**Kick-off: dry-break coolant coupling pair for server racks**

Data-centre technicians need to take a liquid-cooled server out of its rack without draining the loop. We will make a two-part quick coupling for this: a plug that stays on the rack manifold and a socket on the server's hose. Plan for 50,000 pairs a year.

**Use**
- One hand, no tools: push until it locks, and one straight pull on the socket to part it.
- Connecting takes under 70 N without pressure. Releasing takes under 40 N at working pressure.
- A tug on the hose must not open it, and a half-made connection must be visible.
- Both halves shut themselves. Each parting spills 0.05 ml at most.
- Both halves carry a colour mark for the warm return line. The hose's cut end is covered.

**Duty**
- Water with 25% propylene glycol, 5 to 65 °C, 6.4 l/min, with a Cv of 0.8 or more.
- 6.9 bar working pressure; no burst at 20.7 bar, coupled or apart.

**Must fit**
- UQD04 interface: plug nose 11.07 ±0.025 mm across and 16.1 mm long, with a 7.24 mm valve bore and a 15.4 mm retaining ridge; socket bore 11.14 mm; valve stroke 10.4 mm.
- Manifold port: ISO 11926, 9/16-18 UNF, tightened to 15 N m.
- Push-on hose of 3/8 in bore.

**Room**
- No more than 27 mm across, so that neighbouring ports stay within reach.
- Coupled, no more than 100 mm from the manifold's face to the socket's hose end.
- The pair weighs no more than 160 g.

We are a bar-turning shop with light milling and press work. Assembly is by hand at a bench, and we have no welding or brazing.

## Design

## What the pressure does to a hand-held coupling

The coupled halves seal on the 11.07 mm nose, an area of 96 mm². Pressure parts them with 96 × 0.69 = 66 N at work and 96 × 2.07 = 199 N at the burst limit. The valve springs add 24 + 14 = 38 N, so the latch holds 104 N and must survive 237 N.

Apart, whatever fills each 7.24 mm valve bore, of 41 mm², carries 28 N at work and 85 N at burst.

## Choices that shape the layout

| Choice | Option | Outcome |
|---|---|---|
| Latch | Thread or bayonet | Needs a turn, not a straight push |
| | One ball row under a cylindrical land | Holds well, but the hand must draw the sleeve back to connect |
| | One ball row under a 38° cone | Connects on a push, but the 104 N load drives the sleeve back with 104 × tan 38° = 81 N against an 11 N spring |
| | **Two ball rows: one trips, one locks** | Push to connect, and a pull meets only the land |
| Valves | Poppets recessed 1 mm in each half | 41 × 2 = 82 mm³, or 0.08 ml lost per parting: too much |
| | **Flat, flush faces** | Only edge notches and a film are left |
| Fixed stem's foot | Turned in one with the stem | A 14.4 mm bar, with about nine tenths cut away |
| | **Stamped plate, stem riveted in** | Little waste and no weld |

## Two rows of balls, one sleeve

Four 3 mm lock balls sit 5.5 mm behind the mouth, and four 3.5 mm trip balls 3 mm behind it. On connecting, the plug's 35° ramp carries the trip balls back along slots. They push on the sleeve's 38° cone and take the sleeve with them until the lock balls can rise. Once the ridge has passed, the latch spring returns the sleeve and both rows drop.

Seated lock balls reach in to a radius of 7.04 mm, 0.66 mm inside the ridge's 7.7 mm. The 20.2 mm land lets them rise only 0.06 mm, and it runs 1.3 mm past their centres. To free them the sleeve must move 2.6 mm; it has 3.6 mm. The 22.5 mm relief leaves 0.05 mm above trip balls that ride on the ridge.

If the ridge stops under the lock balls, the sleeve stands back and bares the front of the slots. If it stops short of them, the valve springs should push the plug out again.

The latch spring lies on a 16 mm neck between the body's head and the barb housing. The sleeve's inner flange is trapped in the same space, which gives its forward stop.

## Valves that meet face to face

The plug has a sprung poppet. The socket has a fixed stem with a sprung sleeve round it. The nose pushes the valve sleeve back while the stem holds the poppet.

One 11 × 1.5 mm main seal serves both the valve sleeve and the nose. Its 13.6 mm groove gives (1.5 − 1.265)/1.5 = 16% squeeze. The nose's full diameter reaches the middle of this seal after 1.55 mm of stroke; the poppet's seal leaves its bore after 1.8 mm. With the seals in mid-groove the order is right, but with only 0.25 mm in hand, which their play may use up; it is to be tested, once play and tolerances are summed. If they exceed it, the main groove must move forward.

Spring rates follow G·d⁴/(8·D³·n), with G = 70 GPa:

| Spring | Wire × outside diameter, active coils | Rate | Force |
|---|---|---|---|
| Valve | 1 × 10.8 mm, 11 | 0.85 N/mm | 15 to 24 N |
| Poppet | 0.8 × 8.9 mm, 17 | 0.40 N/mm | 10 to 14 N |
| Latch | 1.1 × 18.6 mm, 4 | 0.60 N/mm | 11 to 13 N |

The narrowest passage is round the bared valve seals in the plug's 9.5 mm chamber: π/4 × (9.5² − 7.7²) = 24 mm². At 6.4 l/min the coolant passes there at 4.4 m/s.

## Pieces, materials and processes

At 50,000 pairs a year, bar turning suits nearly everything. Moulding and press tools pay for the collar and the flat pieces.

| Piece | Material | Process | What it asks of the shape |
|---|---|---|---|
| Socket body | Stainless 303 | Turned; pockets drilled, slots and flats milled | Lips under the balls; seal lead-ins |
| Barb housing | Stainless 303 | Turned from both ends; hexagon broached | Relief behind the thread |
| Release sleeve | Stainless 420 | Turned from hollow bar, hardened to 50 HRC, ground | Plain cylindrical land |
| Plug body | Stainless 303 | Turned; hexagon milled | Rounded nose edge |
| Valve sleeve | Stainless 316 | Turned, cross-drilled | Lead-in for the stem's seal |
| Valve stem | Stainless 316 | Turned; tail riveted | Shoulder ahead of the tail |
| Poppet | Stainless 316 | Turned; flutes milled | Flutes open to the rear |
| Spider | Stainless 316 | Stamped, 1 mm | Windows wider than the strip is thick |
| Spring seat | Stainless 304 | Stamped, 0.6 mm | Plain ring |
| Springs | Hard-drawn stainless 302 wire, listed as 304 | Coiled | Clear of solid at full stroke |
| Hose collar | PP | Moulded | Even wall, 1° draft |

The 303 cuts freely. The valve pieces, which stand in coolant all round, get 316. The release sleeve stays outside the coolant, so it can be hardenable 420, which bears the balls.

**Bought:** 420 balls, EPDM O-rings, a DIN 7993 B10 snap ring, and red silicone rings that mark both halves. The springs, the collar and the sleeve's hardening and grinding lie outside our shop's work and need suppliers.

## Closing it up by hand

1. Put the main seal in the body and set the balls in grease.
2. Slide on the release sleeve from behind, then the latch spring.
3. Insert the valve sleeve and its spring.
4. Rivet the stem into the spider, fit the stem's seal and set the spider on the housing's floor. Only then pass the joint seal over the stem: the spider is 14.4 mm across and its sheared edge would cut a fitted seal of 13.8 mm bore.
5. Screw the housing on with thread lock to 5 N m. A thin spanner holds the 18 mm flats, bared by drawing the sleeve back; a 7 mm key turns the housing from the hose end.
6. Add the red ring and snap on the collar.
7. In the plug, fit the poppet with its seal, then the spring, seat and snap ring from behind. Add the port seal and the red ring.

## Verdict against the brief

- **UQD04 sizes:** met on the sizes given. Latching with other makers' halves is to be tested.
- **Port and hose:** the 9/16-18 stud is met: 15 N m pulls its 47 mm² neck with 15/(0.2 × 14.29) = 5.2 kN, with the twist about 160 MPa against a yield of 400 MPa. The grip of the two 11.5 mm barbs is to be tested; pressure pushes the hose off with 104 mm² × 0.69 = 72 N.
- **One hand, no tools:** met in its motions, a straight push on the housing's tube and a straight pull on the sleeve; the forces follow. A push on the sleeve blocks the latch, so the instructions must forbid it.
- **Both halves shut themselves:** to be tested; 15 and 10 N of spring must overcome the seals' friction.
- **Connecting under 70 N:** to be tested. The springs take 24 + 14 + 13 = 51 N, which leaves 19 N for friction.
- **Releasing under 40 N:** to be tested. The lock balls carry the hand's pull on top of the 104 N, so 11 N of spring and a friction coefficient of 0.15 give (11 + 0.15 × 104)/(1 − 0.15), about 31 N.
- **Tug on the hose:** the cylindrical land gives a pull no way to move the sleeve; to be tested.
- **Visible half connection:** to be tested. The sleeve stands back while the lock balls ride on the ridge; short of that, 15 + 10 = 25 N or more of spring force must push the plug out against friction.
- **Spill of 0.05 ml:** to be tested. The notches hold about 3 mm³, and 0.1 mm of error in flushness adds 4 mm³.
- **Cv of 0.8:** to be tested. It allows only about three velocity heads of loss at the 24 mm² section; the losses along the path must first be added up.
- **20.7 bar:** to be tested. The body's 0.9 mm spigot wall sees 2.07 × 6.35/0.9 = 15 MPa; the latch's 84 N per ball dents the groove by 0.007 mm. The hose joint is the open question: 215 N pushes the hose off, and barbs that slip need a clamp.
- **5 to 65 °C:** within the usual range of EPDM and PP; sealing at both ends is to be tested.
- **27 mm across:** met, 24.1 mm over the red ring.
- **100 mm long:** met, 89.3 mm.
- **160 g:** met, 140 g.
- **Colour mark:** met, a red ring on each half.
- **Covered hose end:** met only with the hose pushed home; the collar reaches just 0.3 mm past the bead's taper. A more slanted cut shows, so the collar must be lengthened.

Trade-offs I accept, save where the buyer must answer:

- Connecting onto a live loop adds up to 66 N, so the push nears 117 N before friction. The brief's 70 N is without pressure; whether this push is allowed stays open with the buyer.
- The lock balls mark the softer plug groove, by about 37/(1200 × 2π × 1.5) = 0.003 mm at working load.
- The sleeve's front rim is only 0.5 mm thick. The body stands 0.3 mm ahead of it and takes a square knock first.
- The 303 resists corrosion less well than 316 and relies on inhibited coolant, which the buyer has yet to confirm.

design.py (build123d, millimetres) builds the pieces and their assembly, and ends with product, the parts list, where each made piece names the folder of its shop programs. Its other words: bodies: what moves as one, the first standing still; joins: how the copies of a body hold; joints: a tree, each at 0 in the pose drawn; after: joints that move first; holds_by: the pair that keeps a setting, or hand, or load; loose: taken away before the rest moves; flexible: thin and springy; stops: copies that meet at the end of a range; followers: pushed along until they touch; springs: their two ends; order: each copy with the way it comes from, and how far; show: about six seconds of the product at work; stands: false if it is held, hung or bolted down; mounted: what a wall, door or bench holds; part_of: the larger machine; in_place: wound, tied or threaded where it sits; yearly: how many are made in a year; spec: the ratings, loads, sizes and flows of such a product; turn: leaves its place by turning; tools: tool points with their payload; tolerances: datums, sizes and fits that matter, by piece.

FILE: design.py
from math import acos, atan, cos, degrees, radians, sin, sqrt, tan

from build123d import *


# Each piece is drawn about z, which runs from the plug's nose or the socket's mouth to its rear. Sizes in _D are diameters.

# UQD04 interface
NOSE_D, NOSE_L, VALVE_D, GUIDE_D = 11.07, 16.1, 7.24, 11.14
STROKE, OVERTRAVEL = 10.4, 0.6

# Sizes that both halves share
RIDGE_D, MOUTH_D, RAMP = 15.4, 15.5, 35
PLAY, RUNNING, EDGE, BREAK = 0.1, 0.06, 0.3, 0.1
DRILL_POINT, CARBIDE_POINT = 118, 140
LEAD, LEAD_IN = 0.2, 30  # depth and angle of the cones that seals pass

# Plug body
NOSE_R, RIDGE_END, GROOVE_D, GROOVE_END, GROOVE_R = 0.4, 20.5, 12.3, 26.6, 1.5
HEX_AF, HEX_AT, HEX_END, FLANGE_D = 17, 30, 34.2, 18.8
STUD_D, STUD_PITCH, STUD_L = 14.29, 25.4 / 18, 10  # ISO 11926-3, 9/16-18 UNF-2A, tightened to the UQD04's 15 N m
STUD_AT, STUD_NECK_D, STUD_NECK_L, STUD_NECK_R = 36, 12.24, 2.2, 0.4
PLUG_L = STUD_AT + STUD_L
CHAMBER_D = 9.5

# Valve heads, poppet and its spring seat
HEAD_D, HEAD_L = VALVE_D - RUNNING, 4.1
FIN_D, FIN_END, PILOT_D, POPPET_L = CHAMBER_D - 2 * PLAY, 10, 7, 11.5
FLUTES, FLUTE_D, FLUTE_PCD = 3, 6, 8.6
SEAT_AT, SEAT_T, SEAT_D, SEAT_BORE = 42.8, 0.6, 9.8, 7
CLIP_D, CLIP_WIRE, CLIP_ARC, CLIP_GROOVE_W = 10, 0.8, 315, 1  # DIN 7993 B10

# Latch. The plug's ramp carries the trip balls back along their slots, and they take the sleeve along until the lock balls can rise.
# Behind the ridge both rows drop, and the sleeve's land springs 1.3 past the lock balls' centres.
# A sleeve that has not locked stands back and bares the slots and flats, which shows its state.
BALLS = 4  # in each row
LOCK_ROW, TRIP_ROW = (3, 2.8, 5.5, 45), (3.5, 3.25, 3, 0)  # ball, throat, depth, angle of the first
BALL_SEAT_R = MOUTH_D / 2 + 0.25  # top of the lips that keep the balls out of the bore
TRIP_RUN, TAIL_AT, TAIL_D = 2.7, 2.3, 2.6  # the trip balls' throats are drawn out to a taper, down which they run home
LAND_D, LAND_AT, LAND_END, CAM = 20.2, 4.2, 9, RAMP + 3  # cam and ramp pinch the trip balls between them

# Socket body
LIP_R, CAGE_D, CAGE_L = 0.5, LAND_D - RUNNING, 10.5
FLATS_AF, FLATS_AT, FLATS_W, FLATS_ANGLE = 18, 0.9, 2.2, 135  # for a thin spanner, with the sleeve drawn back
NECK_D, NECK_PITCH, NECK_END = 16, 1, 42.5  # M16 x 1 at 5 N m with thread lock; it clamps the spider
SPIGOT_D, BODY_L, GUIDE_END, WELL_D = 14.5, 49, 20.2, 12.7
ENTRY_D, ENTRY_END, GUIDE_AT = 11.35, 15.4, 16  # a wider bore rights a tilted nose before it meets the guide

# Socket valve
FACE_AT, SPRING_AT, VALVE_END, CUP_D = 16.8, 21.3, 34, 11.1  # the spring lies in the valve sleeve's long skirt
FACE_LEAD = 0.15  # a short cone, so that the main seal bridges the notch between valve sleeve and nose
SLIDE_D, SLIDE_AT, STOP_D = WELL_D - RUNNING, 24, 12.3
VENT_D, VENT_AT = 1.5, 23  # lets coolant in and out of the room ahead of the skirt
STEM_HEAD_L, ROD_D = 3.8, 3.2
RIVET_D, RIVET_HEAD_D, RIVET_HEAD_L = 2, 3.4, 0.7  # a shoulder rivet: the stem rocks in the spider and centres itself
SPIDER_D, SPIDER_T, SPIDER_BORE = SPIGOT_D - PLAY, 1, RIVET_D + 2 * PLAY
WINDOWS, WINDOW_W, WINDOW_PCD, WINDOW_ARC = 3, 2.8, 7.5, 49

# Barb housing, for push-on hose of 3/8 in bore
TUBE_D, TUBE_AT, TUBE_END = 19.8, 25.5, 52.5
FLOOR_AT, FUNNEL_D, FUNNEL_END, HOSE_BORE = BODY_L + SPIDER_T, 10.5, 51.4, 7.2
SHANK_D, BARB_D, BARB_L, SOCKET_L = 9.8, 11.5, 6, 80.5
BARBS_AT = (65, 73.5)
BEAD_D, BEAD_L = 12.3, 2.5  # the collar snaps over this bead
KEY_AF, KEY_L = 7.05, 8  # socket for an ISO 2936 key of 7, which tightens the housing

# Release sleeve
SLEEVE_AT, SLEEVE_END, RIM_D, RELIEF_D = 0.3, 31, 23.5, 22.5
BAND_D, WAIST_D, BAND, GRIP = 23.8, 21.5, (7.1, 13), (20.4, 25.2)
WEB_D, WEB_END, POCKET_D, SKIRT_D, RELEASE = NECK_D + 3 * PLAY, 12, 19, TUBE_D + 1.5 * PLAY, 3.6

# Hose collar
COLLAR_D, COLLAR_L, COLLAR_R = 23.4, 4, 1.5
COLLAR_WALL, COLLAR_PLAY, DRAFT = 1, 0.2, 1  # a cup over the hose's cut end

# O-rings (bore, cord) and their grooves (root diameter, start, width); seals and balls go in with silicone grease
# The main seal lies on the valve sleeve, so the faces meet unsealed; the nose enters it before either valve seal is bared.
MAIN_SEAL, MAIN_GROOVE = (11, 1.5), (13.6, 17, 1.9)
VALVE_SEAL, VALVE_GROOVE = (4.5, 1.5), (4.7, 1.4, 1.8)
JOINT_SEAL, JOINT_GROOVE = (14, 1.5), (16.8, 45.6, 2.1)
PORT_SEAL = (11.89, 1.98)  # size 906
SLEEVE_RING, SLEEVE_GROOVE = (21, 1.5), (21.1, 9.8, 1.6)
PLUG_RING, PLUG_GROOVE = (12.5, 1.5), (12.7, HEX_AT - 1.6, 1.6)

# Springs, stress relieved and preset: wire, outside diameter, active coils, free length, fitted length
LATCH_SPRING = (1.1, 18.6, 4, 31.5, TUBE_AT - WEB_END)  # 11 to 13 N
VALVE_SPRING = (1, 10.8, 11, 45.5, BODY_L - SPRING_AT)  # 15 to 24 N
POPPET_SPRING = (0.8, 8.9, 17, 58, SEAT_AT - FIN_END)  # 10 to 14 N

AXIS_Z = SLEEVE_RING[0] / 2 + SLEEVE_RING[1]
NOSE_X, NOSE_Y, HEADING, ROLL = 16, 14, 76, 78
TILT = degrees(atan((FLANGE_D - NOSE_D) / 2 / HEX_END))
APPROACH = 40  # from nose to mouth, once they are in line


def run(d0, d1, angle=45):
    """Length of a cone between two diameters, at an angle to its axis."""
    return abs(d1 - d0) / 2 / tan(radians(angle))


# Turned contours, front to rear: (diameter, z) or (diameter, z, corner radius)
FULL_DEPTH = FACE_AT + STROKE + OVERTRAVEL
CONE_END = FULL_DEPTH - NOSE_L - run(NOSE_D, ENTRY_D, RAMP)
LEAD_L = run(0, 2 * LEAD, LEAD_IN)
PLUG_NOSE = [(VALVE_D + 2 * BREAK, 0), (NOSE_D, 0, NOSE_R), (NOSE_D, NOSE_L, NOSE_R), (RIDGE_D, NOSE_L + run(NOSE_D, RIDGE_D, RAMP))]
LOCK_GROOVE = [
    (RIDGE_D, RIDGE_END, 2 * BREAK), (GROOVE_D, RIDGE_END + run(GROOVE_D, RIDGE_D), GROOVE_R),
    (GROOVE_D, GROOVE_END - run(GROOVE_D, RIDGE_D), GROOVE_R), (RIDGE_D, GROOVE_END)]
PLUG_SHOULDER = [(RIDGE_D, HEX_AT), (FLANGE_D - 2 * EDGE, HEX_AT), (FLANGE_D, HEX_AT + EDGE)]
PLUG_FLANGE = [(FLANGE_D, STUD_AT - EDGE), (FLANGE_D - 2 * EDGE, STUD_AT)]
STUD_NECK = [
    (STUD_NECK_D, STUD_AT, STUD_NECK_R), (STUD_NECK_D, STUD_AT + STUD_NECK_L), (STUD_D, STUD_AT + STUD_NECK_L + run(STUD_NECK_D, STUD_D))]
STUD_END = [(STUD_D, PLUG_L - run(STUD_NECK_D, STUD_D)), (STUD_NECK_D, PLUG_L)]
PLUG_BORE = [
    (VALVE_D, BREAK), (VALVE_D, HEAD_L), (CHAMBER_D, HEAD_L + run(VALVE_D, CHAMBER_D, LEAD_IN)),
    (CHAMBER_D, SEAT_AT - 2 * EDGE), (CLIP_D, SEAT_AT - EDGE), (CLIP_D, PLUG_L - EDGE), (CLIP_D + 2 * EDGE, PLUG_L)]
CLIP_GROOVE = (CLIP_D + CLIP_WIRE, SEAT_AT + SEAT_T + CLIP_WIRE - CLIP_GROOVE_W, CLIP_GROOVE_W)  # square floor
POPPET = [
    (HEAD_D - 2 * BREAK, 0), (HEAD_D, BREAK), (HEAD_D, HEAD_L - run(HEAD_D, VALVE_D, LEAD_IN)),
    (FIN_D, HEAD_L + run(VALVE_D, FIN_D, LEAD_IN)), (FIN_D, FIN_END), (PILOT_D, FIN_END), (PILOT_D, POPPET_L)]
BODY_FRONT = [(MOUTH_D + 2 * LEAD, 0), (CAGE_D, 0, LIP_R)]
TAIL_ANGLE = degrees(acos((TRIP_ROW[1] - TAIL_D) / 2 / TAIL_AT))
CAGE_TAPER = 2 * (CAGE_L - LAND_END) * tan(radians(LEAD_IN))
BODY_REAR = [
    (CAGE_D, LAND_END - EDGE), (CAGE_D - CAGE_TAPER - EDGE, CAGE_L), (NECK_D, CAGE_L),
    (NECK_D, NECK_END - run(SPIGOT_D, NECK_D)), (SPIGOT_D, NECK_END),
    (SPIGOT_D, BODY_L - run(0, 2 * EDGE, 20)), (SPIGOT_D - 2 * EDGE, BODY_L)]
BODY_BORE = [
    (MOUTH_D, LEAD), (MOUTH_D, CONE_END - run(ENTRY_D, MOUTH_D, RAMP)), (ENTRY_D, CONE_END), (ENTRY_D, ENTRY_END), (GUIDE_D, GUIDE_AT)]
BODY_WELL = [
    (GUIDE_D, GUIDE_END - LEAD_L), (GUIDE_D + 2 * LEAD, GUIDE_END), (WELL_D, GUIDE_END), (WELL_D, BODY_L - EDGE), (WELL_D + 2 * BREAK, BODY_L)]
VALVE_OUTSIDE = [
    (NOSE_D - 2 * FACE_LEAD, FACE_AT), (NOSE_D, FACE_AT + run(0, 2 * FACE_LEAD, LEAD_IN)), (NOSE_D, GUIDE_END), (STOP_D, GUIDE_END),
    (STOP_D, SLIDE_AT - EDGE), (SLIDE_D, SLIDE_AT), (SLIDE_D, VALVE_END - EDGE), (SLIDE_D - 2 * BREAK, VALVE_END)]
VALVE_BORE = [(VALVE_D + 2 * LEAD, FACE_AT), (VALVE_D, FACE_AT + LEAD_L)]
VALVE_CUP = [
    (VALVE_D, SPRING_AT - 3 * LEAD_L), (VALVE_D + 6 * LEAD, SPRING_AT), (CUP_D, SPRING_AT), (CUP_D, VALVE_END - LEAD_L), (CUP_D + 2 * LEAD, VALVE_END)]
STEM_END = BODY_L - RUNNING
STEM = [
    (HEAD_D - 2 * BREAK, FACE_AT), (HEAD_D, FACE_AT + BREAK), (HEAD_D, FACE_AT + STEM_HEAD_L),
    (ROD_D, FACE_AT + STEM_HEAD_L + run(ROD_D, HEAD_D)), (ROD_D, STEM_END), (RIVET_D, STEM_END)]
RIVET_HEAD = [(RIVET_D, FLOOR_AT), (RIVET_HEAD_D, FLOOR_AT), (RIVET_HEAD_D, FLOOR_AT + RIVET_HEAD_L, EDGE), (0, FLOOR_AT + RIVET_HEAD_L)]
BEAD_AT = TUBE_END + COLLAR_WALL + COLLAR_PLAY
HOUSING_TUBE = [(TUBE_D - 2 * BREAK, TUBE_AT), (TUBE_D, TUBE_AT + BREAK), (TUBE_D, TUBE_END - EDGE), (TUBE_D - 2 * EDGE, TUBE_END)]
HOUSING_BARB = [
    (BARB_D, TUBE_END), (BARB_D, BEAD_AT), (BEAD_D, BEAD_AT), (BEAD_D, BEAD_AT + EDGE), (SHANK_D, BEAD_AT + BEAD_L),
    *[corner for z in BARBS_AT for corner in [(SHANK_D, z), (BARB_D, z), (BARB_D, z + EDGE), (SHANK_D, z + BARB_L)]],
    (SHANK_D, SOCKET_L, LIP_R), (HOSE_BORE + 2 * EDGE, SOCKET_L)]
RELIEF_END = NECK_END + 2 * NECK_PITCH
HOUSING_THREAD = [(NECK_D + 2 * BREAK, TUBE_AT), (NECK_D, TUBE_AT + BREAK), (NECK_D, RELIEF_END)]
THREAD_RELIEF = (NECK_D + EDGE, NECK_END, RELIEF_END - NECK_END)
HOUSING_BORE = [
    (NECK_D - NECK_PITCH, RELIEF_END), (SPIGOT_D + PLAY, RELIEF_END + EDGE), (SPIGOT_D + PLAY, FLOOR_AT), (FUNNEL_D, FLOOR_AT)]
HOUSING_PASSAGE = [
    (FUNNEL_D, FUNNEL_END), (HOSE_BORE, FUNNEL_END + run(HOSE_BORE, FUNNEL_D, CARBIDE_POINT / 2)), (HOSE_BORE, SOCKET_L - EDGE)]
STEP = run(WAIST_D, BAND_D)
SLEEVE_OUTSIDE = [
    (RELIEF_D, SLEEVE_AT), (RIM_D, SLEEVE_AT, EDGE), (RIM_D, BAND[0] - run(RIM_D, BAND_D)), (BAND_D, BAND[0]),
    (BAND_D, BAND[1]), (WAIST_D, BAND[1] + STEP), (WAIST_D, GRIP[0] - STEP), (BAND_D, GRIP[0]),
    (BAND_D, GRIP[1]), (WAIST_D, GRIP[1] + STEP), (WAIST_D, SLEEVE_END - EDGE), (WAIST_D - 2 * EDGE, SLEEVE_END)]
SLEEVE_LOCK = [
    (RELIEF_D, LAND_AT - run(LAND_D, RELIEF_D, CAM)), (LAND_D, LAND_AT), (LAND_D, LAND_END), (LAND_D - CAGE_TAPER, CAGE_L),
    (WEB_D + 2 * EDGE, CAGE_L), (WEB_D, CAGE_L + EDGE)]
SLEEVE_POCKET = [
    (WEB_D, WEB_END), (POCKET_D, WEB_END), (POCKET_D, TUBE_AT - RELEASE), (SKIRT_D, TUBE_AT - RELEASE), (SKIRT_D, SLEEVE_END)]


def section(corners):
    """Half section of a turned piece."""
    with BuildSketch(Plane.XZ) as half:
        Polygon(*[(d / 2, z) for d, z, *_ in corners], align=None)
        for d, z, *radius in corners:
            if radius:
                fillet(half.vertices().sort_by_distance((d / 2, z))[0], radius[0])
    return half.sketch


def groove(root, start, width, mouth):
    return section([(root, start), (mouth, start), (mouth, start + width), (root, start + width)])


def ball_planes(row):
    """One plane on the axis for each ball of a row, with z along its pocket."""
    *_, depth, first = row
    turns = [radians(first + 360 * k / BALLS) for k in range(BALLS)]
    return [Plane((0, 0, depth), x_dir=(0, 0, 1), z_dir=(cos(a), sin(a), 0)) for a in turns]


def ball_rest(row):
    """From the axis to the centre of a ball that lies on its lip."""
    return BALL_SEAT_R + sqrt(row[0] ** 2 - row[1] ** 2) / 2


def lock_pocket():
    wide, throat = LOCK_ROW[0] + PLAY, LOCK_ROW[1]
    with BuildPart() as pocket:
        revolve(section([(0, GUIDE_D / 2), (throat, GUIDE_D / 2), (throat, BALL_SEAT_R),
                         (wide, BALL_SEAT_R + run(throat, wide, DRILL_POINT / 2)), (wide, LAND_D / 2), (0, LAND_D / 2)]), Axis.Z)
    return pocket.part


def trip_slot():
    wide, throat = TRIP_ROW[0] + PLAY, TRIP_ROW[1]
    with BuildPart() as slot:
        with BuildSketch(Plane.XY.offset(BALL_SEAT_R)):
            SlotCenterPoint((TRIP_RUN / 2, 0), (TRIP_RUN, 0), wide)
        extrude(amount=wide)
        with BuildSketch(Plane.XY.offset(BALL_SEAT_R)):
            with BuildLine():
                seat = CenterArc((0, 0), throat / 2, TAIL_ANGLE, 360 - 2 * TAIL_ANGLE)
                tail = CenterArc((TAIL_AT, 0), TAIL_D / 2, -TAIL_ANGLE, 2 * TAIL_ANGLE)
                Line(seat @ 1, tail @ 0)
                Line(tail @ 1, seat @ 0)
            make_face()
        extrude(amount=-wide)
    return slot.part


def make_socket_body():
    pockets = {LOCK_ROW: lock_pocket(), TRIP_ROW: trip_slot()}
    with BuildPart() as body:
        revolve(section(BODY_FRONT + BODY_REAR + BODY_WELL[::-1] + BODY_BORE[::-1]), Axis.Z)
        revolve(groove(*MAIN_GROOVE, GUIDE_D), Axis.Z, mode=Mode.SUBTRACT)
        for row, pocket in pockets.items():
            with Locations(*ball_planes(row)):
                add(pocket, mode=Mode.SUBTRACT)
        with BuildSketch(Plane.XY.offset(FLATS_AT)), PolarLocations(FLATS_AF / 2, 2, FLATS_ANGLE):
            Rectangle(CAGE_D, CAGE_D, align=(Align.MIN, Align.CENTER))
        extrude(amount=FLATS_W, mode=Mode.SUBTRACT)
    return body.part


def make_barb_housing():
    with BuildPart() as housing:
        revolve(section(HOUSING_TUBE + HOUSING_BARB + (HOUSING_THREAD + HOUSING_BORE + HOUSING_PASSAGE)[::-1]), Axis.Z)
        for sizes in (THREAD_RELIEF, JOINT_GROOVE):
            revolve(groove(*sizes, SPIGOT_D), Axis.Z, mode=Mode.SUBTRACT)
        with BuildSketch(Plane.XY.offset(SOCKET_L)):
            RegularPolygon(KEY_AF / 2, 6, major_radius=False)
        extrude(amount=-KEY_L, mode=Mode.SUBTRACT)
    return housing.part


def make_release_sleeve():
    with BuildPart() as sleeve:
        revolve(section(SLEEVE_OUTSIDE + SLEEVE_POCKET[::-1] + SLEEVE_LOCK[::-1]), Axis.Z)
        revolve(groove(*SLEEVE_GROOVE, BAND_D), Axis.Z, mode=Mode.SUBTRACT)
    return sleeve.part


def make_valve_sleeve():
    with BuildPart() as sleeve:
        revolve(section(VALVE_OUTSIDE + (VALVE_BORE + VALVE_CUP)[::-1]), Axis.Z)
        with BuildSketch(Plane.YZ), Locations((0, VENT_AT)):
            Circle(VENT_D / 2)
        extrude(amount=WELL_D, both=True, mode=Mode.SUBTRACT)
    return sleeve.part


def make_valve_stem(end=RIVET_HEAD):
    with BuildPart() as stem:
        revolve(section([(0, FACE_AT), *STEM, *end]), Axis.Z)
        revolve(Pos(0, 0, FACE_AT) * groove(*VALVE_GROOVE, HEAD_D), Axis.Z, mode=Mode.SUBTRACT)
    return stem.part


def make_spider():
    with BuildPart() as spider:
        with BuildSketch():
            Circle(SPIDER_D / 2)
            Circle(SPIDER_BORE / 2, mode=Mode.SUBTRACT)
            with BuildLine(mode=Mode.PRIVATE):
                arc = CenterArc((0, 0), WINDOW_PCD / 2, 0, WINDOW_ARC)
            with PolarLocations(0, WINDOWS):
                SlotArc(arc, WINDOW_W, mode=Mode.SUBTRACT)
        extrude(amount=SPIDER_T)
    return spider.part


def make_hose_collar():
    hole, taper = BARB_D + COLLAR_PLAY, 2 * COLLAR_L * tan(radians(DRAFT))
    inside = COLLAR_D - 2 * COLLAR_WALL
    with BuildPart() as collar:
        revolve(section([(hole, 0), (COLLAR_D - taper, 0, COLLAR_R), (COLLAR_D, COLLAR_L), (inside, COLLAR_L),
                         (inside - taper, COLLAR_WALL, COLLAR_R - COLLAR_WALL), (hole, COLLAR_WALL)]), Axis.Z)
    return collar.part


def make_plug_body():
    with BuildPart() as plug:
        revolve(section(PLUG_NOSE + LOCK_GROOVE + PLUG_SHOULDER + PLUG_FLANGE + STUD_NECK + STUD_END + PLUG_BORE[::-1]), Axis.Z)
        for cut in (groove(*PLUG_GROOVE, RIDGE_D), groove(*CLIP_GROOVE, CLIP_D)):
            revolve(cut, Axis.Z, mode=Mode.SUBTRACT)
        with BuildSketch():
            Circle(FLANGE_D)
            RegularPolygon(HEX_AF / 2, 6, major_radius=False, mode=Mode.SUBTRACT)
        extrude(amount=HEX_END, mode=Mode.SUBTRACT)
    return plug.part


def make_poppet():
    with BuildPart() as poppet:
        revolve(section([(0, 0), *POPPET, (0, POPPET_L)]), Axis.Z)
        revolve(groove(*VALVE_GROOVE, HEAD_D), Axis.Z, mode=Mode.SUBTRACT)
        with BuildSketch(Plane.XY.offset(HEAD_L)):
            with PolarLocations(FLUTE_PCD / 2, FLUTES):
                Circle(FLUTE_D / 2)
        extrude(amount=POPPET_L, mode=Mode.SUBTRACT)
    return poppet.part


def make_spring_seat():
    with BuildPart() as seat:
        revolve(groove(SEAT_BORE, 0, SEAT_T, SEAT_D), Axis.Z)
    return seat.part


def make_retaining_ring():
    with BuildPart() as ring:
        with BuildSketch(Plane.XZ), Locations((CLIP_D / 2, 0)):
            Circle(CLIP_WIRE / 2)
        revolve(axis=Axis.Z, revolution_arc=CLIP_ARC)
    return ring.part


def coil(wire, outer, _coils, _free, fitted):
    with BuildPart() as spring:
        revolve(groove(outer - 2 * wire, 0, fitted, outer), Axis.Z)
    return spring.part


def make_latch_spring():
    return coil(*LATCH_SPRING)


def make_valve_spring():
    return coil(*VALVE_SPRING)


def make_poppet_spring():
    return coil(*POPPET_SPRING)


def make_o_ring(bore, cord):
    with BuildPart() as ring:
        Torus((bore + cord) / 2, cord / 2)
    return ring.part

def make_ball(row):
    with BuildPart() as ball:
        Sphere(row[0] / 2)
    return ball.part


SOCKET = Plane((0, 0, AXIS_Z), x_dir=(0, 0, 1), z_dir=(-1, 0, 0)).location * Rot(Z=ROLL)
PLUG = Pos(NOSE_X, NOSE_Y, NOSE_D / 2 * cos(radians(TILT))) * Rot(Z=HEADING) * Rot(Y=90 - TILT) * Rot(Z=30)


def middle(sizes):
    """The middle of a groove."""
    return Pos(0, 0, sizes[1] + sizes[2] / 2)


def ball_places(row):
    return [SOCKET * plane.location * Pos(0, 0, ball_rest(row)) for plane in ball_planes(row)]


if __name__ == "__main__":
    assembly = Compound(children=[
        SOCKET * make_socket_body(),  # Socket body-1
        SOCKET * make_barb_housing(),  # Barb housing-1
        SOCKET * make_release_sleeve(),  # Release sleeve-1
        SOCKET * make_valve_sleeve(),  # Valve sleeve-1
        SOCKET * make_valve_stem(),  # Valve stem-1
        SOCKET * Pos(0, 0, BODY_L) * make_spider(),  # Spider-1
        SOCKET * Pos(0, 0, WEB_END) * make_latch_spring(),  # Latch spring-1
        SOCKET * Pos(0, 0, SPRING_AT) * make_valve_spring(),  # Valve spring-1
        SOCKET * Pos(0, 0, TUBE_END) * make_hose_collar(),  # Hose collar-1
        *[place * make_ball(LOCK_ROW) for place in ball_places(LOCK_ROW)],  # Lock ball
        *[place * make_ball(TRIP_ROW) for place in ball_places(TRIP_ROW)],  # Trip ball
        SOCKET * middle(MAIN_GROOVE) * make_o_ring(*MAIN_SEAL),  # Main seal-1
        SOCKET * middle(JOINT_GROOVE) * make_o_ring(*JOINT_SEAL),  # Joint seal-1
        SOCKET * Pos(0, 0, FACE_AT) * middle(VALVE_GROOVE) * make_o_ring(*VALVE_SEAL),  # Valve seal-1
        SOCKET * middle(SLEEVE_GROOVE) * make_o_ring(*SLEEVE_RING),  # Sleeve ring-1
        PLUG * make_plug_body(),  # Plug body-1
        PLUG * make_poppet(),  # Poppet-1
        PLUG * middle(VALVE_GROOVE) * make_o_ring(*VALVE_SEAL),  # Valve seal-2
        PLUG * Pos(0, 0, FIN_END) * make_poppet_spring(),  # Poppet spring-1
        PLUG * Pos(0, 0, SEAT_AT) * make_spring_seat(),  # Spring seat-1
        PLUG * Pos(0, 0, SEAT_AT + SEAT_T + CLIP_WIRE / 2) * make_retaining_ring(),  # Retaining ring-1
        PLUG * Pos(0, 0, STUD_AT + STUD_NECK_L / 2) * make_o_ring(*PORT_SEAL),  # Port seal-1
        PLUG * middle(PLUG_GROOVE) * make_o_ring(*PLUG_RING),  # Plug ring-1
    ])


def point(place, z):
    return (place * Pos(0, 0, z)).position


def way(place):
    return point(place, 1) - point(place, 0)


def made(folder, material, finish="stainless steel", **more):
    return {"folder": folder, "material": material, "finish": finish, **more}


def o_ring(sizes, material="rubber EPDM", finish="black rubber"):
    return {"bought": "ORING {}x{}".format(*sizes), "material": material, "finish": finish}


def skin(d, z):
    return [d / 2, 0, z]


def limits(d, z, size):
    return {"at": [0, 0, z], "d": d, "size": size}


def fit(d, z, size=(-0.025, 0.025)):
    return {**limits(d, z, size), "ra": 0.8}


def gland(sizes, size, offset=0):
    return fit(sizes[0], offset + sizes[1] + sizes[2] / 2, size)


def shoulder(d, z):
    return {"at": skin(d, z), "place": 0.03}


def pocket_limits():
    """Throats and seats, which set how far each ball stands into the mouth. The lock balls' coned seats are gauged over a ball to the same band."""
    for row, size in ((LOCK_ROW, "H7"), (TRIP_ROW, (0, 0.04))):
        for plane in ball_planes(row):
            yield {"at": point(plane.location, BALL_SEAT_R - BREAK), "d": row[1], "size": size, "position": 0.1}
    for plane in ball_planes(TRIP_ROW):
        yield {"at": point(plane.location * Pos(TRIP_RUN + TAIL_D / 2, 0, 0), BALL_SEAT_R), "place": 0.025}


def drawing(face, register, *features):
    return {"general": "ISO 2768-fH", "datums": [skin(*face), skin(*register)], "features": features}


def trip_joint(name, place):
    path = IN * TRIP_RUN + way(place) * TRIP_LIFT
    return {"name": name, "type": "turn-slide", "on": "socket", "moves": name, "at": point(place, 0) + IN * SOCKET_L, "axis": path.normalized(),
            "about": way(place).cross(IN), "range": {"slide": [0, path.length], "turn": [0, TRIP_RISE]}, "after": {"release": RELEASE}}


def put(copy, side, travel):
    return {"put": [copy], "from": side, "travel": travel}


IN, BACK = way(SOCKET), way(PLUG)
CHORD = point(SOCKET, -APPROACH) - point(PLUG, 0)
SWING_AXIS = CHORD.cross(BACK + IN).normalized()
SWING = -degrees(acos((-BACK.dot(IN) - IN.dot(SWING_AXIS) ** 2) / (1 - IN.dot(SWING_AXIS) ** 2)))
SWING_AT = point(PLUG, 0) + CHORD / 2 + SWING_AXIS.cross(CHORD) / (2 * tan(radians(SWING / 2)))
HOME, LATCHED, TRAVEL = APPROACH + FULL_DEPTH, APPROACH + FACE_AT + STROKE, STROKE + OVERTRAVEL
BAR, LPM = 6.9, 6.4
LOCKS, TRIPS = [[(f"{name} ball-{k + 1}", f"{name.lower()} {k + 1}", place) for k, place in enumerate(ball_places(row))]
                for name, row in (("Lock", LOCK_ROW), ("Trip", TRIP_ROW))]
BALL_SLIDES = [(copy, name) for copy, name, _ in LOCKS] + [(copy, f"{name}.slide") for copy, name, _ in TRIPS]
LOCK_LIFT = LAND_D / 2 + (LAND_AT + RELEASE - LOCK_ROW[2]) * tan(radians(CAM)) - LOCK_ROW[0] / 2 / cos(radians(CAM)) - ball_rest(LOCK_ROW)
TRIP_LIFT = (RELIEF_D - TRIP_ROW[0]) / 2 - ball_rest(TRIP_ROW)
TRIP_RISE = degrees(TRIP_LIFT / SOCKET_L)
NECK_THREAD = {"d": NECK_D, "pitch": NECK_PITCH, "from": [0, 0, TUBE_AT], "to": [0, 0, NECK_END]}
STUD_THREAD = {"male": True, "d": STUD_D, "pitch": STUD_PITCH, "from": [0, 0, STUD_AT + STUD_NECK_L], "to": [0, 0, PLUG_L]}

product = {
    "name": "UQD04 quick disconnect coupling pair",
    "yearly": 50000,
    "pieces": {
        # The 303 is cold-drawn bar, with a yield strength of 400 MPa or more
        "Socket body": made("socket_body", "stainless steel 303", threads=[{"male": True, **NECK_THREAD}]),
        "Barb housing": made("barb_housing", "stainless steel 303", threads=[{"male": False, **NECK_THREAD}]),
        "Release sleeve": made("release_sleeve", "stainless steel 420"),  # not wetted; hardened, and ground where the balls run
        "Valve sleeve": made("valve_sleeve", "stainless steel 316"),
        "Valve stem": made("valve_stem", "stainless steel 316", set=True),
        "Spider": made("spider", "stainless steel 316"),
        "Latch spring": made("latch_spring", "stainless steel 304"),
        "Valve spring": made("valve_spring", "stainless steel 304"),
        "Hose collar": made("hose_collar", "PP", "#ffe414 plastic"),
        "Plug body": made("plug_body", "stainless steel 303", threads=[STUD_THREAD]),
        "Poppet": made("poppet", "stainless steel 316"),
        "Poppet spring": made("poppet_spring", "stainless steel 304"),
        "Spring seat": made("spring_seat", "stainless steel 304"),
        "Retaining ring": {"bought": "round wire snap ring DIN 7993 B10", "material": "stainless spring steel 301", "finish": "stainless steel", "flexible": True},
        "Lock ball": {"bought": f"BALL {LOCK_ROW[0]}", "material": "stainless steel 420", "finish": "stainless steel"},
        "Trip ball": {"bought": f"BALL {TRIP_ROW[0]}", "material": "stainless steel 420", "finish": "stainless steel"},
        "Main seal": o_ring(MAIN_SEAL),
        "Joint seal": o_ring(JOINT_SEAL),
        "Valve seal": o_ring(VALVE_SEAL),
        "Port seal": o_ring(PORT_SEAL),
        "Sleeve ring": o_ring(SLEEVE_RING, "silicone", "#e0140a rubber"),
        "Plug ring": o_ring(PLUG_RING, "silicone", "#e0140a rubber"),
    },
    "bodies": {
        "socket": ["Socket body-1"],
        "sleeve": ["Release sleeve-1", "Sleeve ring-1"],
        "valve": ["Valve sleeve-1", "Valve spring-1"],
        "plug": ["Plug body-1", "Poppet spring-1", "Spring seat-1", "Retaining ring-1", "Port seal-1", "Plug ring-1"],
        "poppet": ["Poppet-1", "Valve seal-2"],
        **{name: [copy] for copy, name, _ in LOCKS + TRIPS},
    },
    "joins": [["Hose collar-1", "Barb housing-1", "snap"], ["Valve stem-1", "Spider-1", "stake"]],
    "joints": [
        # The plug is loose and in the hand only while apart. Pushed home, it stops on the socket's cone, the lock balls
        # hold it until the sleeve is drawn back, and it can swivel, as the sleeve can
        {"name": "mate", "type": "turn-slide", "on": "socket", "moves": "plug", "at": SWING_AT, "axis": IN, "about": SWING_AXIS,
         "range": {"slide": [0, HOME], "turn": [SWING, 0]}, "loose": True, "holds_by": "hand"},
        {"name": "release", "type": "slide", "on": "socket", "moves": "sleeve", "at": point(SOCKET, CAGE_L), "axis": IN, "range": [0, RELEASE]},
        {"name": "valve", "type": "slide", "on": "socket", "moves": "valve", "at": point(SOCKET, GUIDE_END), "axis": IN, "range": [0, TRAVEL]},
        {"name": "poppet", "type": "slide", "on": "plug", "moves": "poppet", "at": point(PLUG, HEAD_L), "axis": BACK, "range": [0, TRAVEL]},
        *[{"name": name, "type": "slide", "on": "socket", "moves": name, "at": point(place, 0), "axis": way(place), "range": [0, LOCK_LIFT],
           "after": {"release": RELEASE}} for _, name, place in LOCKS],
        *[trip_joint(name, place) for _, name, place in TRIPS],
    ],
    "stops": [
        {"joint": "release", "at": 0, "between": ["Release sleeve-1", "Socket body-1"]},
        {"joint": "release", "at": RELEASE, "between": ["Release sleeve-1", "Barb housing-1"]},
        {"joint": "valve", "at": 0, "between": ["Valve sleeve-1", "Socket body-1"]},
        {"joint": "poppet", "at": 0, "between": ["Poppet-1", "Plug body-1"]},
        *[{"joint": joint, "at": 0, "between": [copy, "Socket body-1"]} for copy, joint in BALL_SLIDES],
    ],
    "followers": [
        {"joint": "valve", "between": ["Valve sleeve-1", "Plug body-1"], "toward": -1},
        {"joint": "poppet", "between": ["Poppet-1", "Valve stem-1"], "toward": -1},
        *[{"joint": joint, "between": [copy, "Plug body-1"], "toward": -1} for copy, joint in BALL_SLIDES],
        {"joint": "release", "between": ["Release sleeve-1", "Trip ball-1", "Lock ball-1"], "toward": -1},
    ],
    "springs": [
        {"copy": "Latch spring-1", "from": ["sleeve", point(SOCKET, WEB_END)], "to": ["socket", point(SOCKET, TUBE_AT)]},
        {"copy": "Valve spring-1", "from": ["valve", point(SOCKET, SPRING_AT)], "to": ["socket", point(SOCKET, BODY_L)]},
        {"copy": "Poppet spring-1", "from": ["poppet", point(PLUG, FIN_END)], "to": ["plug", point(PLUG, SEAT_AT)]},
    ],
    "order": [
        {"put": ["Socket body-1"]},
        put("Main seal-1", -IN, 25),
        *[put(copy, way(place), 6) for copy, _, place in LOCKS + TRIPS],
        put("Release sleeve-1", IN, 50),
        put("Latch spring-1", IN, 40),
        put("Valve sleeve-1", IN, 35),
        put("Valve spring-1", IN, 30),
        {"group": "housing", "steps": [
            {"put": ["Barb housing-1"]},
            {"group": "stem", "steps": [{"put": ["Spider-1"]}, put("Valve stem-1", -IN, 6), put("Valve seal-1", -IN, 6)]},
            put("@stem", -IN, 30),
            put("Joint seal-1", -IN, 35)]},  # over the stem and after the spider, whose sheared edge would cut it
        put("@housing", IN, 35),
        put("Sleeve ring-1", -IN, 15),
        put("Hose collar-1", IN, 32),
        {"group": "plug", "steps": [
            {"put": ["Plug body-1"]},
            {"group": "poppet", "steps": [{"put": ["Poppet-1"]}, put("Valve seal-2", -BACK, 6)]},
            put("@poppet", BACK, 50),
            put("Poppet spring-1", BACK, 40),
            put("Spring seat-1", BACK, 8),
            {"put": ["Retaining ring-1"], "in_place": "opened"},  # squeezed, pushed down the bore, and springs open
            put("Port seal-1", BACK, 14),
            put("Plug ring-1", -BACK, 34)]},
        put("@plug", BACK, 20),
    ],
    "show": [
        {"move": {"mate.turn": SWING}, "seconds": 0.9},
        {"move": {"mate.slide": APPROACH + FACE_AT}, "seconds": 0.8},
        {"move": {"mate.slide": HOME}, "seconds": 1.5},
        {"move": {"mate.slide": LATCHED}, "seconds": 0.7},
        {"move": {"release": RELEASE, **{f"{name}.turn": TRIP_RISE for _, name, _ in TRIPS}}, "seconds": 0.5},
        {"move": {"release": RELEASE, "mate.slide": 0}, "seconds": 1.2},
        {"move": {"release": 0, "mate.turn": 0, **{f"{name}.turn": 0 for _, name, _ in TRIPS}}, "seconds": 0.9},
    ],
    "stands": False,
    "mounted": ["Barb housing-1", "Plug body-1"],  # on the server's hose, in the manifold's port
    "part_of": "rack coolant loop",
    "tolerances": {
        "Plug body": drawing((CHAMBER_D, 0), (NOSE_D, NOSE_L / 2), fit(NOSE_D, NOSE_L / 2), fit(VALVE_D, HEAD_L / 2), fit(RIDGE_D, RIDGE_END - 1, "h8"),
                             limits(CHAMBER_D, NOSE_L, "H11"), limits(CLIP_D, PLUG_L - 1, "H10")),
        "Poppet": drawing((HEAD_D / 2, 0), (HEAD_D, 1), fit(HEAD_D, 1, "h8"), gland(VALVE_GROOVE, "js8"), limits(FIN_D, FIN_END - 1, "h9")),
        "Socket body": drawing((WELL_D + 2 * EDGE, BODY_L), (WELL_D, VALVE_END), fit(GUIDE_D, GUIDE_AT + EDGE, "H8"), gland(MAIN_GROOVE, "JS8"),
                               fit(WELL_D, VALVE_END, "H8"), limits(MOUTH_D, LAND_END - 1, "H8"), fit(CAGE_D, LAND_END - 1, "h7"),
                               limits(NECK_D, WEB_END, "h10"), fit(SPIGOT_D, NECK_END + 1, "h8"),
                               shoulder(NECK_D + 1, CAGE_L), shoulder(STOP_D, GUIDE_END), *pocket_limits()),
        "Barb housing": drawing((WELL_D, FLOOR_AT), (SPIGOT_D + PLAY, BODY_L), gland(JOINT_GROOVE, "H9"), limits(SPIGOT_D + PLAY, BODY_L, "H8"),
                                fit(TUBE_D, SLEEVE_END, "h9")),
        "Release sleeve": drawing((NECK_D + 2, CAGE_L), (LAND_D, LAND_END - 1), fit(LAND_D, LAND_END - 1, "H7"), limits(RELIEF_D, 1, "H9"),
                                  limits(WEB_D, WEB_END - EDGE, "H10"), limits(POCKET_D, BAND[1], "H10"), limits(SKIRT_D, TUBE_AT, "H9")),
        "Valve sleeve": drawing((STOP_D - EDGE, GUIDE_END), (SLIDE_D, SLIDE_AT + 1), fit(NOSE_D, FACE_AT + 2), fit(VALVE_D, FACE_AT + 2),
                                fit(SLIDE_D, SLIDE_AT + 1, "h8"), limits(CUP_D, SLIDE_AT + 1, "H10"), shoulder(CHAMBER_D, FACE_AT)),
        "Valve stem": drawing((ROD_D - EDGE, STEM_END), (HEAD_D, FACE_AT + 1), fit(HEAD_D, FACE_AT + 1, "h8"), gland(VALVE_GROOVE, "js8", FACE_AT),
                              shoulder(ROD_D, FACE_AT)),
        "Spider": drawing((WELL_D, 0), (SPIDER_D, SPIDER_T / 2), limits(SPIDER_D, SPIDER_T / 2, "js11"), limits(SPIDER_BORE, SPIDER_T / 2, "JS12")),
    },
    "spec": {
        "mates": [["Plug body-1", "UQD04 plug"], ["Socket body-1", "UQD04 socket"], ["Plug body-1", "9/16-18"]],
        "swap": {"pull": IN, "grip": "Release sleeve-1", "release": "release", "tools": False},
        "loop": {"of": "PG25", "lpm": LPM, "bar": BAR},
        # The coolant is water with 25% propylene glycol
        "flows": [{"of": "water", "bar": BAR, "in": point(SOCKET, SOCKET_L - 1), "out": point(SOCKET, FACE_AT + STROKE - PLUG_L + 1),
                   "open": {"mate.turn": SWING, "mate.slide": LATCHED}, "shut": {"mate.turn": SWING, "mate.slide": APPROACH + FACE_AT}}],
        "loads": [{"in": "Barb housing-1", "bar": BAR}, {"in": "Socket body-1", "bar": BAR}, {"in": "Plug body-1", "bar": BAR}],
        "grams": 140,
        "celsius": [5, 65],
    },
}
